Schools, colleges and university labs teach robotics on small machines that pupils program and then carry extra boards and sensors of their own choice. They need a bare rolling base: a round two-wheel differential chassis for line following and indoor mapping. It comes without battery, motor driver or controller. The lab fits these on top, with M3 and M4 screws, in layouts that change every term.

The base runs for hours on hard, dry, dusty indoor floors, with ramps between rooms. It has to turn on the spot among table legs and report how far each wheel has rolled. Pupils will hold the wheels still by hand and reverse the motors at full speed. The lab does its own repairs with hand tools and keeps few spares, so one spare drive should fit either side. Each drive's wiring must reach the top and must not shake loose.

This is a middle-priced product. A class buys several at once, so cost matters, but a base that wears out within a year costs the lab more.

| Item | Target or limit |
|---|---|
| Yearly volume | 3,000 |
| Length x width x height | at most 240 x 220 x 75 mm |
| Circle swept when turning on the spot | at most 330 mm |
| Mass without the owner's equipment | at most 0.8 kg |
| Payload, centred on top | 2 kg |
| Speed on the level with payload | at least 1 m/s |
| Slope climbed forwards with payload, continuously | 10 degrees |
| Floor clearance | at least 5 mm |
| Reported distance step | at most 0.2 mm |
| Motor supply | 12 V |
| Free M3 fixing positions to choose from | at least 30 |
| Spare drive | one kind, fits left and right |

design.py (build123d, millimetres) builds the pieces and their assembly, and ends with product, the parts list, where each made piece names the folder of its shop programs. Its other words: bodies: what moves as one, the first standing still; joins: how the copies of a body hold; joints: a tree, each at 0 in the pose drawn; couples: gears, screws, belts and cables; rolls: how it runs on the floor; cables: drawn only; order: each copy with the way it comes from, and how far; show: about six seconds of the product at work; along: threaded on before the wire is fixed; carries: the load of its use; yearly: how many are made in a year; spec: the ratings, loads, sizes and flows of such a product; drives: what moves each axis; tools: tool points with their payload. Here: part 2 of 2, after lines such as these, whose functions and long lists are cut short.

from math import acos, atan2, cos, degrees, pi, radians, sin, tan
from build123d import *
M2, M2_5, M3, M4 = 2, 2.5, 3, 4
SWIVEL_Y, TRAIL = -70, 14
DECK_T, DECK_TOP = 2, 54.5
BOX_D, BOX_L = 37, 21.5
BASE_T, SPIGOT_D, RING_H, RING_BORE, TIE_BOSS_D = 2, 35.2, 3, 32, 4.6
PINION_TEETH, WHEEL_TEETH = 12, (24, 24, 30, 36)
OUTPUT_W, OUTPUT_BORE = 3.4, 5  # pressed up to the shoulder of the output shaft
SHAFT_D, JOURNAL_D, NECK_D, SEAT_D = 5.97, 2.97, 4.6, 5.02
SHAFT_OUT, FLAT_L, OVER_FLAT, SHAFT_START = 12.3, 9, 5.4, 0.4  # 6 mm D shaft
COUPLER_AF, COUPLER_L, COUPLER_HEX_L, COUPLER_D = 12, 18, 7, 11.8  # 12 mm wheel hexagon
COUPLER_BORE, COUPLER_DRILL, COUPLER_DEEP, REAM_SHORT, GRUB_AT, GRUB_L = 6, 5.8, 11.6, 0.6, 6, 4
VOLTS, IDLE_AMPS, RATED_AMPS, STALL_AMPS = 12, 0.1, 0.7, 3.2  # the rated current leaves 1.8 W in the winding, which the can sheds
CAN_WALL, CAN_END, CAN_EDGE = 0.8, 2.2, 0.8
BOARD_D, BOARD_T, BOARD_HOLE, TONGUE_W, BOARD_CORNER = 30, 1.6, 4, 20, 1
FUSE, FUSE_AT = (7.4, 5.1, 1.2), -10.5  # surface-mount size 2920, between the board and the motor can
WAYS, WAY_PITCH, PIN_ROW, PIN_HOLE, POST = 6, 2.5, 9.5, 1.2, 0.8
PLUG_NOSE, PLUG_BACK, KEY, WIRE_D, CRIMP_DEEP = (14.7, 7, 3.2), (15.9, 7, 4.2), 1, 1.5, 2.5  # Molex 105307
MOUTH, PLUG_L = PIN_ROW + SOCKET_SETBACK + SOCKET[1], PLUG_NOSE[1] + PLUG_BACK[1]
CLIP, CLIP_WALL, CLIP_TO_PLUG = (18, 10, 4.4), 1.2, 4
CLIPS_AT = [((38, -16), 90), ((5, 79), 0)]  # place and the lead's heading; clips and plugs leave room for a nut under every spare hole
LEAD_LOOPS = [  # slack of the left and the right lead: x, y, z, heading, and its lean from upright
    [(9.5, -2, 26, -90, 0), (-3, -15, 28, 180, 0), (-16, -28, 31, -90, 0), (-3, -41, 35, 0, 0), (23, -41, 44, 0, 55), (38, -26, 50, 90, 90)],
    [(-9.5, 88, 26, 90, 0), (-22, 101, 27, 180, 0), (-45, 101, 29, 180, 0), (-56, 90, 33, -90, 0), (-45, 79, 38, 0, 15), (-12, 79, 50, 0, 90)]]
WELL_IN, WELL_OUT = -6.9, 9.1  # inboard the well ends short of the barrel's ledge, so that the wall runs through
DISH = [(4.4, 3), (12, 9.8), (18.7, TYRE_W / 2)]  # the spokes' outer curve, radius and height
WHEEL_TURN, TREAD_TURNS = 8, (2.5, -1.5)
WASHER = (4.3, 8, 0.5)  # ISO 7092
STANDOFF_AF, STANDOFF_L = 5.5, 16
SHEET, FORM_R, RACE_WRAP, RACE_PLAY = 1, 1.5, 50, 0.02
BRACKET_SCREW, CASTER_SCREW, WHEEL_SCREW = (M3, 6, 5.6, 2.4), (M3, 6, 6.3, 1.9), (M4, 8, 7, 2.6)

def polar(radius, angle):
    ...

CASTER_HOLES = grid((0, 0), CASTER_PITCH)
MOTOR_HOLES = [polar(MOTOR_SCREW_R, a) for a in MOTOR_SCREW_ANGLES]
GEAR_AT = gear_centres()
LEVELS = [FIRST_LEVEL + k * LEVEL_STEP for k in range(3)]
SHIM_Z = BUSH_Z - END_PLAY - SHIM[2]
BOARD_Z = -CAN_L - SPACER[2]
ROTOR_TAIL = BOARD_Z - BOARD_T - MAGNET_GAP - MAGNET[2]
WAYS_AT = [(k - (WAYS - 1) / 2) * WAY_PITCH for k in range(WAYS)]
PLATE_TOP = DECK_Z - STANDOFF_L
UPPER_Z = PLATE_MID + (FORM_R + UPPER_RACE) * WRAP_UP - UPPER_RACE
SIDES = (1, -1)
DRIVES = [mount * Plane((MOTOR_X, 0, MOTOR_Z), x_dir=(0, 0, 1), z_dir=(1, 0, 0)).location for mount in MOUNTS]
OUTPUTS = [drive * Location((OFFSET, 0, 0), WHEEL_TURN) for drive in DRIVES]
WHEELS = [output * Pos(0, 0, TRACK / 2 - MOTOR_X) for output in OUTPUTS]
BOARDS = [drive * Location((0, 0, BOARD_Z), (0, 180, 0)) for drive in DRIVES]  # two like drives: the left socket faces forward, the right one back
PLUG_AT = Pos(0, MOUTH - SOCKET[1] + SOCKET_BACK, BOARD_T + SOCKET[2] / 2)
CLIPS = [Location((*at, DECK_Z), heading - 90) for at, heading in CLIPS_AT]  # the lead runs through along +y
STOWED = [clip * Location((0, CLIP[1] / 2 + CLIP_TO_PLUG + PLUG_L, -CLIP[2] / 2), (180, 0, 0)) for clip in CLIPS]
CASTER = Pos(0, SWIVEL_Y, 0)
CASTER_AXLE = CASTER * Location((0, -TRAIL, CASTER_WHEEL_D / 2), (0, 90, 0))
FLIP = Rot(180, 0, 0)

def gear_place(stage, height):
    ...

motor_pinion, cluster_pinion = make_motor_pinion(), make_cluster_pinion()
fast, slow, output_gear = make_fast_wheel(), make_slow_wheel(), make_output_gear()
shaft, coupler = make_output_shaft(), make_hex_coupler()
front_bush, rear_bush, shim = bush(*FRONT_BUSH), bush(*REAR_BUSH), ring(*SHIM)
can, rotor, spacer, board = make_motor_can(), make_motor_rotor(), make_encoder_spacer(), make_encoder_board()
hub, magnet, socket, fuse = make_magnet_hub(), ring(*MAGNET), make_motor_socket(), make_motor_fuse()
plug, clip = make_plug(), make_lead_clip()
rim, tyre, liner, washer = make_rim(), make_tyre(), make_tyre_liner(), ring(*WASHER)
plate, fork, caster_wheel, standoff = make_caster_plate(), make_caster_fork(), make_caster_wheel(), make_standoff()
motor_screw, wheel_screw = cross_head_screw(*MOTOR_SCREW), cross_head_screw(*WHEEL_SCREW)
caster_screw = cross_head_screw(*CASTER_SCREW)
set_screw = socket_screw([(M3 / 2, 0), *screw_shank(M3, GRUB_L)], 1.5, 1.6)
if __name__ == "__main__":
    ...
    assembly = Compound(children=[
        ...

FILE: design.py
        *[drive * gear_place(k + 1, LEVELS[k]) * cluster_pinion for drive in DRIVES for k in range(3)],  # Cluster pinion
        *[drive * gear_place(k + 1, LEVELS[k]) * fast for drive in DRIVES for k in (0, 1)],  # Fast wheel
        *[drive * gear_place(3, LEVELS[2]) * slow for drive in DRIVES],  # Slow wheel
        *[drive * gear_place(4, SHIM_Z - OUTPUT_W) * output_gear for drive in DRIVES],  # Output gear
        *[output * shaft for output in OUTPUTS],  # Output shaft
        *[output * Pos(0, 0, SHIM_Z) * shim for output in OUTPUTS],  # Shim
        *[drive * can for drive in DRIVES],  # Motor can
        *[drive * rotor for drive in DRIVES],  # Motor rotor
        *[drive * Pos(x, y, BASE_T) * motor_screw for drive in DRIVES for x, y in MOTOR_HOLES],  # Motor screw
        *[drive * Pos(0, 0, BOARD_Z) * spacer for drive in DRIVES],  # Encoder spacer
        *[place * board for place in BOARDS],  # Encoder board
        *[place * Pos(0, FUSE_AT, 0) * fuse for place in BOARDS],  # Motor fuse
        *[place * Pos(0, PIN_ROW, BOARD_T) * socket for place in BOARDS],  # Motor socket
        *[drive * Pos(0, 0, ROTOR_TAIL) * hub for drive in DRIVES],  # Magnet hub
        *[drive * Pos(0, 0, ROTOR_TAIL) * magnet for drive in DRIVES],  # Magnet ring
        *[place * PLUG_AT * plug for place in BOARDS],  # Motor plug
        *[place * plug for place in STOWED],  # Driver plug
        *[place * clip for place in CLIPS],  # Lead clip
        *[wheel * Pos(0, 0, -COUPLER_L) * coupler for wheel in WHEELS],  # Hex coupler
        *[wheel * Location((OVER_FLAT - SHAFT_D / 2 + GRUB_L, 0, GRUB_AT - COUPLER_L), (0, 90, 0)) * set_screw for wheel in WHEELS],  # Set screw
        *[wheel * rim for wheel in WHEELS],  # Rim
        *[wheel * Rot(0, 0, turn - WHEEL_TURN) * tyre for wheel, turn in zip(WHEELS, TREAD_TURNS)],  # Tyre
        *[wheel * Pos(0, 0, WELL_IN) * liner for wheel in WHEELS],  # Tyre liner
        *[wheel * Pos(0, 0, DISH[0][1]) * washer for wheel in WHEELS],  # Wheel washer
        *[wheel * Pos(0, 0, DISH[0][1] + WASHER[2]) * wheel_screw for wheel in WHEELS],  # Wheel screw
        *[CASTER * Pos(x, y, PLATE_TOP) * standoff for x, y in CASTER_HOLES],  # Standoff
        *[CASTER * Pos(x, y, DECK_TOP) * caster_screw for x, y in CASTER_HOLES],  # Caster screw
        *[CASTER * Pos(x, y, PLATE_TOP - SHEET) * FLIP * caster_screw for x, y in CASTER_HOLES],  # Caster screw
        CASTER * plate,  # Caster plate-1
        CASTER * fork,  # Caster fork-1
        CASTER_AXLE * caster_wheel,  # Caster wheel-1
    ])


def copies(name, count, side=0):
    """The names of one side's copies, where each side has this many."""
    return [f"{name}-{side * count + k + 1}" for k in range(count)]


def made(folder, material, finish, **more):
    return {"folder": folder, "material": material, "finish": finish, **more}


def bought(name, material, finish, grams, **more):
    return {"bought": name, "material": material, "finish": finish, "grams": grams, **more}


def thread(male, d, pitch, start, end):
    return {"male": male, "d": d, "pitch": pitch, "from": list(start), "to": list(end)}


def put(names, way=None, travel=0):
    names = [names] if isinstance(names, str) else names
    return {"put": names, "from": list(way), "travel": travel} if way else {"put": names}


HANDS = ("left", "right")
STAGES = ("rotor", "first cluster", "second cluster", "third cluster", "wheel")


def meshes(k):
    """Pinion and wheel of each stage, from the motor to the output."""
    return list(zip([f"Motor pinion-{k + 1}", *copies("Cluster pinion", 3, k)], [*copies("Fast wheel", 2, k), f"Slow wheel-{k + 1}", f"Output gear-{k + 1}"]))


def clusters(k):
    """Pinion and wheel that turn together on each pin."""
    return [[after[0], before[1]] for before, after in zip(meshes(k), meshes(k)[1:])]


def drive_bodies(k):
    rotor = [f"{name}-{k + 1}" for name in ("Motor pinion", "Motor rotor", "Magnet hub", "Magnet ring")]
    wheel = [f"{name}-{k + 1}" for name in ("Output gear", "Output shaft", "Shim", "Hex coupler", "Set screw", "Rim", "Tyre", "Tyre liner",
                                              "Wheel washer", "Wheel screw")]
    return {f"{HANDS[k]} {stage}": names for stage, names in zip(STAGES, [rotor, *clusters(k), wheel])}


def drive_joints(k):
    heights = [0, *LEVELS, BOX_L]
    return [{"name": f"{HANDS[k]} {stage}", "type": "hinge", "on": "frame", "moves": f"{HANDS[k]} {stage}",
             "at": list((DRIVES[k] * Pos(*at, z)).position), "axis": [1, 0, 0]} for stage, at, z in zip(STAGES, GEAR_AT, heights)][::-1]


def drive_couples(k):
    return [{"follows": f"{HANDS[k]} {STAGES[i]}", "drive": f"{HANDS[k]} {STAGES[i + 1]}", "ratio": -WHEEL_TEETH[i] / PINION_TEETH,
             "between": list(meshes(k)[i])} for i in (3, 2, 1, 0)]


def drive_joins(k):
    pairs = [("Rear bush", "Gearbox base", "press"), ("Front bush", "Gearbox face", "press"), ("Motor pinion", "Motor rotor", "press"),
             ("Output gear", "Output shaft", "press"), ("Magnet hub", "Motor rotor", "glue"), ("Magnet ring", "Magnet hub", "glue"),
             ("Encoder board", "Motor can", "solder"), ("Motor socket", "Encoder board", "solder"), ("Motor fuse", "Encoder board", "solder"), ("Motor plug", "Motor socket", "snap"),
             ("Tyre", "Rim", "glue")]
    return ([[f"{a}-{k + 1}", f"{b}-{k + 1}", how] for a, b, how in pairs] + [[f"Lead clip-{k + 1}", "Deck-1", "glue"]]
            + [[name, f"Gearbox base-{k + 1}", "press"] for name in copies("Gear pin", 3, k)] + [[*pair, "press"] for pair in clusters(k)])


def drive_groups(k):
    hand, n = HANDS[k], lambda name: f"{name}-{k + 1}"
    out, back = (SIDES[k], 0, 0), (-SIDES[k], 0, 0)
    radial = (OUTPUTS[k] * Pos(1, 0, 0)).position - OUTPUTS[k].position
    group = lambda name, *steps: {"group": f"{hand} {name}", "steps": list(steps)}
    return [
        # The base lies on a flat anvil, on which bush and pins stop flush with its motor face
        group("base", put(n("Gearbox base")), put(n("Rear bush"), out, 15), put(copies("Gear pin", 3, k), out, 15)),
        group("face", put(n("Gearbox face")), put(n("Front bush"), back, 20)),
        *[group(stage, put(pinion), put(wheel, back, 6)) for stage, (pinion, wheel) in zip(STAGES[1:], clusters(k))],
        group("output", put(n("Output shaft")), put(n("Output gear"), back, 20), put(n("Shim"), out, 25)),
        group("board", put(n("Encoder board")), put(n("Motor fuse"), out, 6), put(n("Motor socket"), back, 10)),
        group("magnet", put(n("Magnet hub")), put(n("Magnet ring"), out, 6)),
        # The pinion is pressed on while the shaft's bare tail stands on the anvil; a flat ram stops on the shaft's end. The magnet goes on without force
        group("drive", put([n("Motor can"), n("Motor rotor")]), put(f"@{hand} base", out, 10), put(copies("Motor screw", 2, k), out, 25),
              put(n("Motor pinion"), out, 20), *[put(f"@{hand} {stage}", out, 20) for stage in STAGES[1:4]], put(f"@{hand} output", out, 22),
              put(n("Gearbox sleeve"), out, 42), put(f"@{hand} face", out, 32), put(copies("Tie screw", 3, k), out, 42),
              put(n("Encoder spacer"), back, 12), put(f"@{hand} board", back, 12), put(f"@{hand} magnet", back, 8),
              put(n("Motor bracket"), out, 65), put(copies("Mounting screw", 6, k), out, 25),
              put(n("Hex coupler"), out, 15), put(n("Set screw"), radial, 8)),
        group("road wheel", put(n("Rim")), put(n("Tyre liner"), out, 25), put(n("Tyre"), out, 30)),
    ]


def drive_mounting(k):
    return [put(f"@{HANDS[k]} drive", (0, 0, -1), 50), put(copies("Bracket screw", 4, k), (0, 0, 1), 12),
            put(f"Motor plug-{k + 1}", (0, -SIDES[k], 0), 12), put(f"Lead clip-{k + 1}", (0, 0, -1), 10), put(f"Driver plug-{k + 1}", (0, 0, -1), 10)]


def wheel_mounting(k):
    out = (SIDES[k], 0, 0)
    return [put(f"@{HANDS[k]} road wheel", out, 30), put(f"Wheel washer-{k + 1}", out, 15), put(f"Wheel screw-{k + 1}", out, 25)]


def lead(k):
    """Six wires side by side: from the motor's plug round a loop, up to the deck, and through the clip to the plug for the driver."""
    wires, leaving, arriving = [], [0, -SIDES[k], 0], [*polar(1, CLIPS_AT[k][1]), 0]
    for colour, way in zip(WIRE_COLOURS, WAYS_AT):
        crimp = Pos(way, PLUG_L - CRIMP_DEEP, 0)
        loop = [(Pos(x, y, z) * Rot(0, 0, heading) * Rot(-tilt, 0, 0) * Pos(0, 0, -way), [*polar(1, heading), 0]) for x, y, z, heading, tilt in LEAD_LOOPS[k]]
        points = [(BOARDS[k] * PLUG_AT * crimp, leaving), *loop, (CLIPS[k] * Pos(way, -CLIP[1] / 2, -CLIP[2] / 2), arriving), (STOWED[k] * crimp, arriving)]
        wires.append({"d": WIRE_D, "finish": f"{colour} plastic", "through": [["frame", list(place.position), along] for place, along in points]})
    return wires


MOTOR = "brushed DC motor 33 x 19.5, 12 V, 9750 rpm, 3.2 A stalled, with rear shaft"
CASTER_UNIT = "swivel castor, top plate 38.5 x 32.5, 26 x 13 nylon, two ball races, 10 kg"
PLUG = "six-pin latching plug Molex Nano-Fit 105307-1206, crimp contacts for AWG 20, 6.5 A"
WIRE_COLOURS = ("red", "black", "green", "blue", "yellow", "white")  # pins 1 to 6: motor +, ground, channel A, channel B, 5 V, motor -
PAYLOAD, STALL_TORQUE, WHEEL_SPEED = 2, 0.57, 1950  # kg, N m, degrees a second
RATED_TORQUE = round(STALL_TORQUE * (RATED_AMPS - IDLE_AMPS) / (STALL_AMPS - IDLE_AMPS), 2)

product = {
    "name": "Round two-wheel differential chassis",
    "yearly": 3000,
    "pieces": {
        "Deck": made("deck", "aluminium 5052-H32", "#2c2e2d paint"),
        "Motor bracket": made("motor_bracket", "aluminium 5052-H32", "#2c2e2d paint"),
        "Gearbox base": made("gearbox_base", "zinc", "zinc"),
        "Gearbox face": made("gearbox_face", "zinc", "zinc"),
        "Gearbox sleeve": made("gearbox_sleeve", "mild steel S235", "zinc steel"),
        "Motor pinion": made("motor_pinion", "brass C360", "brass"),
        "Cluster pinion": made("cluster_pinion", "case-hardening steel 16MnCr5", "steel"),
        "Fast wheel": made("fast_wheel", "alloy steel 42CrMo4", "steel"),
        "Slow wheel": made("slow_wheel", "alloy steel 42CrMo4", "steel"),
        "Output gear": made("output_gear", "alloy steel 42CrMo4", "steel"),
        "Output shaft": made("output_shaft", "steel C45", "steel"),
        "Encoder spacer": made("encoder_spacer", "acetal (POM)", "black plastic"),
        "Encoder board": made("encoder_board", "FR4", "green"),
        "Magnet hub": made("magnet_hub", "brass C360", "brass"),
        "Hex coupler": made("hex_coupler", "brass C360", "brass"),
        "Rim": made("rim", "PA6-GF30", "#222324 plastic"),
        "Tyre": made("tyre", "rubber NR", "black rubber"),
        "Tyre liner": made("tyre_liner", "foam", "dark grey foam"),
        "Caster plate": bought(CASTER_UNIT, "steel", "zinc steel", 16),
        "Caster fork": bought(CASTER_UNIT, "steel", "zinc steel", 13),
        "Caster wheel": bought(CASTER_UNIT, "PA6", "white plastic", 7),
        "Motor can": bought(MOTOR, "steel", "zinc steel", 40, threads=[thread(False, M2_5, 0.45, (*at, 0), (*at, -CAN_END)) for at in MOTOR_HOLES]),
        "Motor rotor": bought(MOTOR, "steel", "copper", 18),
        "Magnet ring": bought("encoder magnet ring 14 x 8 x 3, 26 poles, bonded ferrite", "ferrite", "black plastic", 1.2),
        "Front bush": bought("sintered bronze bush 6 x 9 x 10, ISO 2795", "sintered bronze SINT-A50, oil-soaked", "bronze", 2.3),
        "Rear bush": bought("sintered bronze bush 3 x 5 x 3, ISO 2795", "sintered bronze SINT-A50, oil-soaked", "bronze", 0.25),
        "Shim": bought("shim ring 6 x 12 x 0.2, steel, DIN 988", "steel", "steel", 0.13),
        "Gear pin": bought("hardened dowel pin 2.5 m6 x 20, steel, ISO 8734", "hardened steel", "steel", 0.77),
        "Motor socket": bought("six-pin socket Molex Nano-Fit 105313-1206, 2.5 mm, 6.5 A, side entry", "PA6", "black plastic", 1),
        "Motor fuse": bought("self-resetting PTC fuse, surface-mount size 2920, holds 1.1 A, opens at 2.2 A, 33 V", "FR4", "black plastic", 0.15),
        "Motor plug": bought(PLUG, "PA6", "black plastic", 1),
        "Driver plug": bought(PLUG, "PA6", "black plastic", 1),
        "Lead clip": bought("self-adhesive flat cable clip 18 x 10", "PA6", "black plastic", 0.6),
        "Standoff": bought("hexagon standoff M3 x 16, female-female, 5.5 across flats, brass", "brass", "brass", 2.8,
                           threads=[thread(False, M3, 0.5, (0, 0, z), (0, 0, STANDOFF_L / 2)) for z in (0, STANDOFF_L)]),
        "Caster screw": bought("binding head screw M3 x 6, cross recess, JIS B 1111", "steel", "chrome", 0.7,
                               threads=[thread(True, M3, 0.5, (0, 0, 0), (0, 0, -CASTER_SCREW[1]))]),
        "Bracket screw": {"bought": "ISO7045 M3x6", "finish": "blackened steel"},
        "Mounting screw": {"bought": "ISO7045 M3x6", "finish": "blackened steel"},
        "Motor screw": {"bought": "ISO7045 M2.5x4"},
        "Tie screw": {"bought": "ISO10642 M2x20"},
        "Set screw": {"bought": "ISO4026 M3x4", "finish": "blackened steel"},
        "Wheel screw": bought("pan head screw M4 x 8, cross recess, JIS B 1111", "steel", "chrome", 1.4,
                              threads=[thread(True, M4, 0.7, (0, 0, 0), (0, 0, -WHEEL_SCREW[1]))]),
        "Wheel washer": bought("small washer 4.3 x 8 x 0.5, ISO 7092", "steel", "chrome", 0.14),
    },
    "bodies": {"frame": ["Deck-1"], **drive_bodies(0), **drive_bodies(1), "caster fork": ["Caster fork-1"], "caster wheel": ["Caster wheel-1"]},
    "joins": [*drive_joins(0), *drive_joins(1)],
    "joints": [*drive_joints(0), *drive_joints(1),
               {"name": "caster swivel", "type": "hinge", "on": "frame", "moves": "caster fork", "at": [0, SWIVEL_Y, UPPER_Z], "axis": [0, 0, 1]},
               {"name": "caster wheel", "type": "hinge", "on": "caster fork", "moves": "caster wheel", "at": list(CASTER_AXLE.position), "axis": [1, 0, 0]}],
    "couples": [*drive_couples(0), *drive_couples(1)],
    # A wheel gives 0.11 N m for good, and 0.34 N m (1.95 A) for some seconds; the payload asks 0.013 on a level floor and 0.09 on a 10 degree slope
    "drives": [{"joint": f"{hand} wheel", "by": [f"Motor can-{k + 1}", f"Motor rotor-{k + 1}"], "rated": RATED_TORQUE, "peak": STALL_TORQUE, "speed": WHEEL_SPEED}
               for k, hand in enumerate(HANDS)],
    "rolls": {"along": [0, -1, 0], "wheels": [["left wheel", "Tyre-1"], ["right wheel", "Tyre-2"], ["caster wheel", "Caster wheel-1"]]},
    "tools": [{"on": "Deck-1", "at": [0, 0, DECK_TOP], "payload_kg": PAYLOAD}],
    "carries": [{"on": ["Deck-1"], "newtons": 10 * PAYLOAD}],
    # The base is sold without battery or controller; each lead ends in a keyed plug for the owner's driver.
    # Motor rail: 12 V from the driver's two H-bridges, on the red and white wires, through the socket, the board's fuse and its wide tracks to
    #   the motor's terminals. A motor draws 0.7 A at its rated torque, 3.2 A stalled, and up to 6.4 A for a moment when it is reversed
    #   at full speed; wires, plugs and sockets bear 6.5 A for good.
    # Encoder rail: 5 V (it bears 3.3 to 12), 10 mA a side, from the driver on the yellow and black wires; the two Hall latches answer on green and blue.
    #   Both drives count the same way for the same voltage; they face opposite ways, so the controller reverses both signs on one side.
    # There is no brake. The main fuse, switch and stop button lie in the owner's battery line, ahead of both bridges.
    # The 160 mm leads are passed up through the cable slots in use; here they lie stowed under the deck
    "cables": [*lead(0), *lead(1)],
    # The gears are greased. Every screw goes in with medium thread locker; the bracket screws are tightened with a straightedge across both gearboxes.
    "order": [
        *drive_groups(0), *drive_groups(1),
        put("Deck-1"), *drive_mounting(0), *drive_mounting(1),
        put(copies("Standoff", 4), (0, 0, -1), 10), put(copies("Caster screw", 4), (0, 0, 1), 10),
        put(["Caster plate-1", "Caster fork-1", "Caster wheel-1"], (0, 0, -1), 35), put(copies("Caster screw", 4, 1), (0, 0, -1), 40),
        *wheel_mounting(0), *wheel_mounting(1),
    ],
    "show": [{"move": {"roll": -200}, "seconds": 1.5},
             {"move": {"roll": -150, "caster swivel": 180}, "seconds": 0.8},
             {"move": {"roll": 250}, "seconds": 2},
             {"move": {"roll": 200, "caster swivel": 360}, "seconds": 0.8},
             {"move": {"roll": 0}, "seconds": 1.2}],
    "spec": {"grams": 670, "volts": VOLTS,
             "loads": [{"joint": f"{hand} wheel", "newton_metres": STALL_TORQUE} for hand in HANDS]},
}
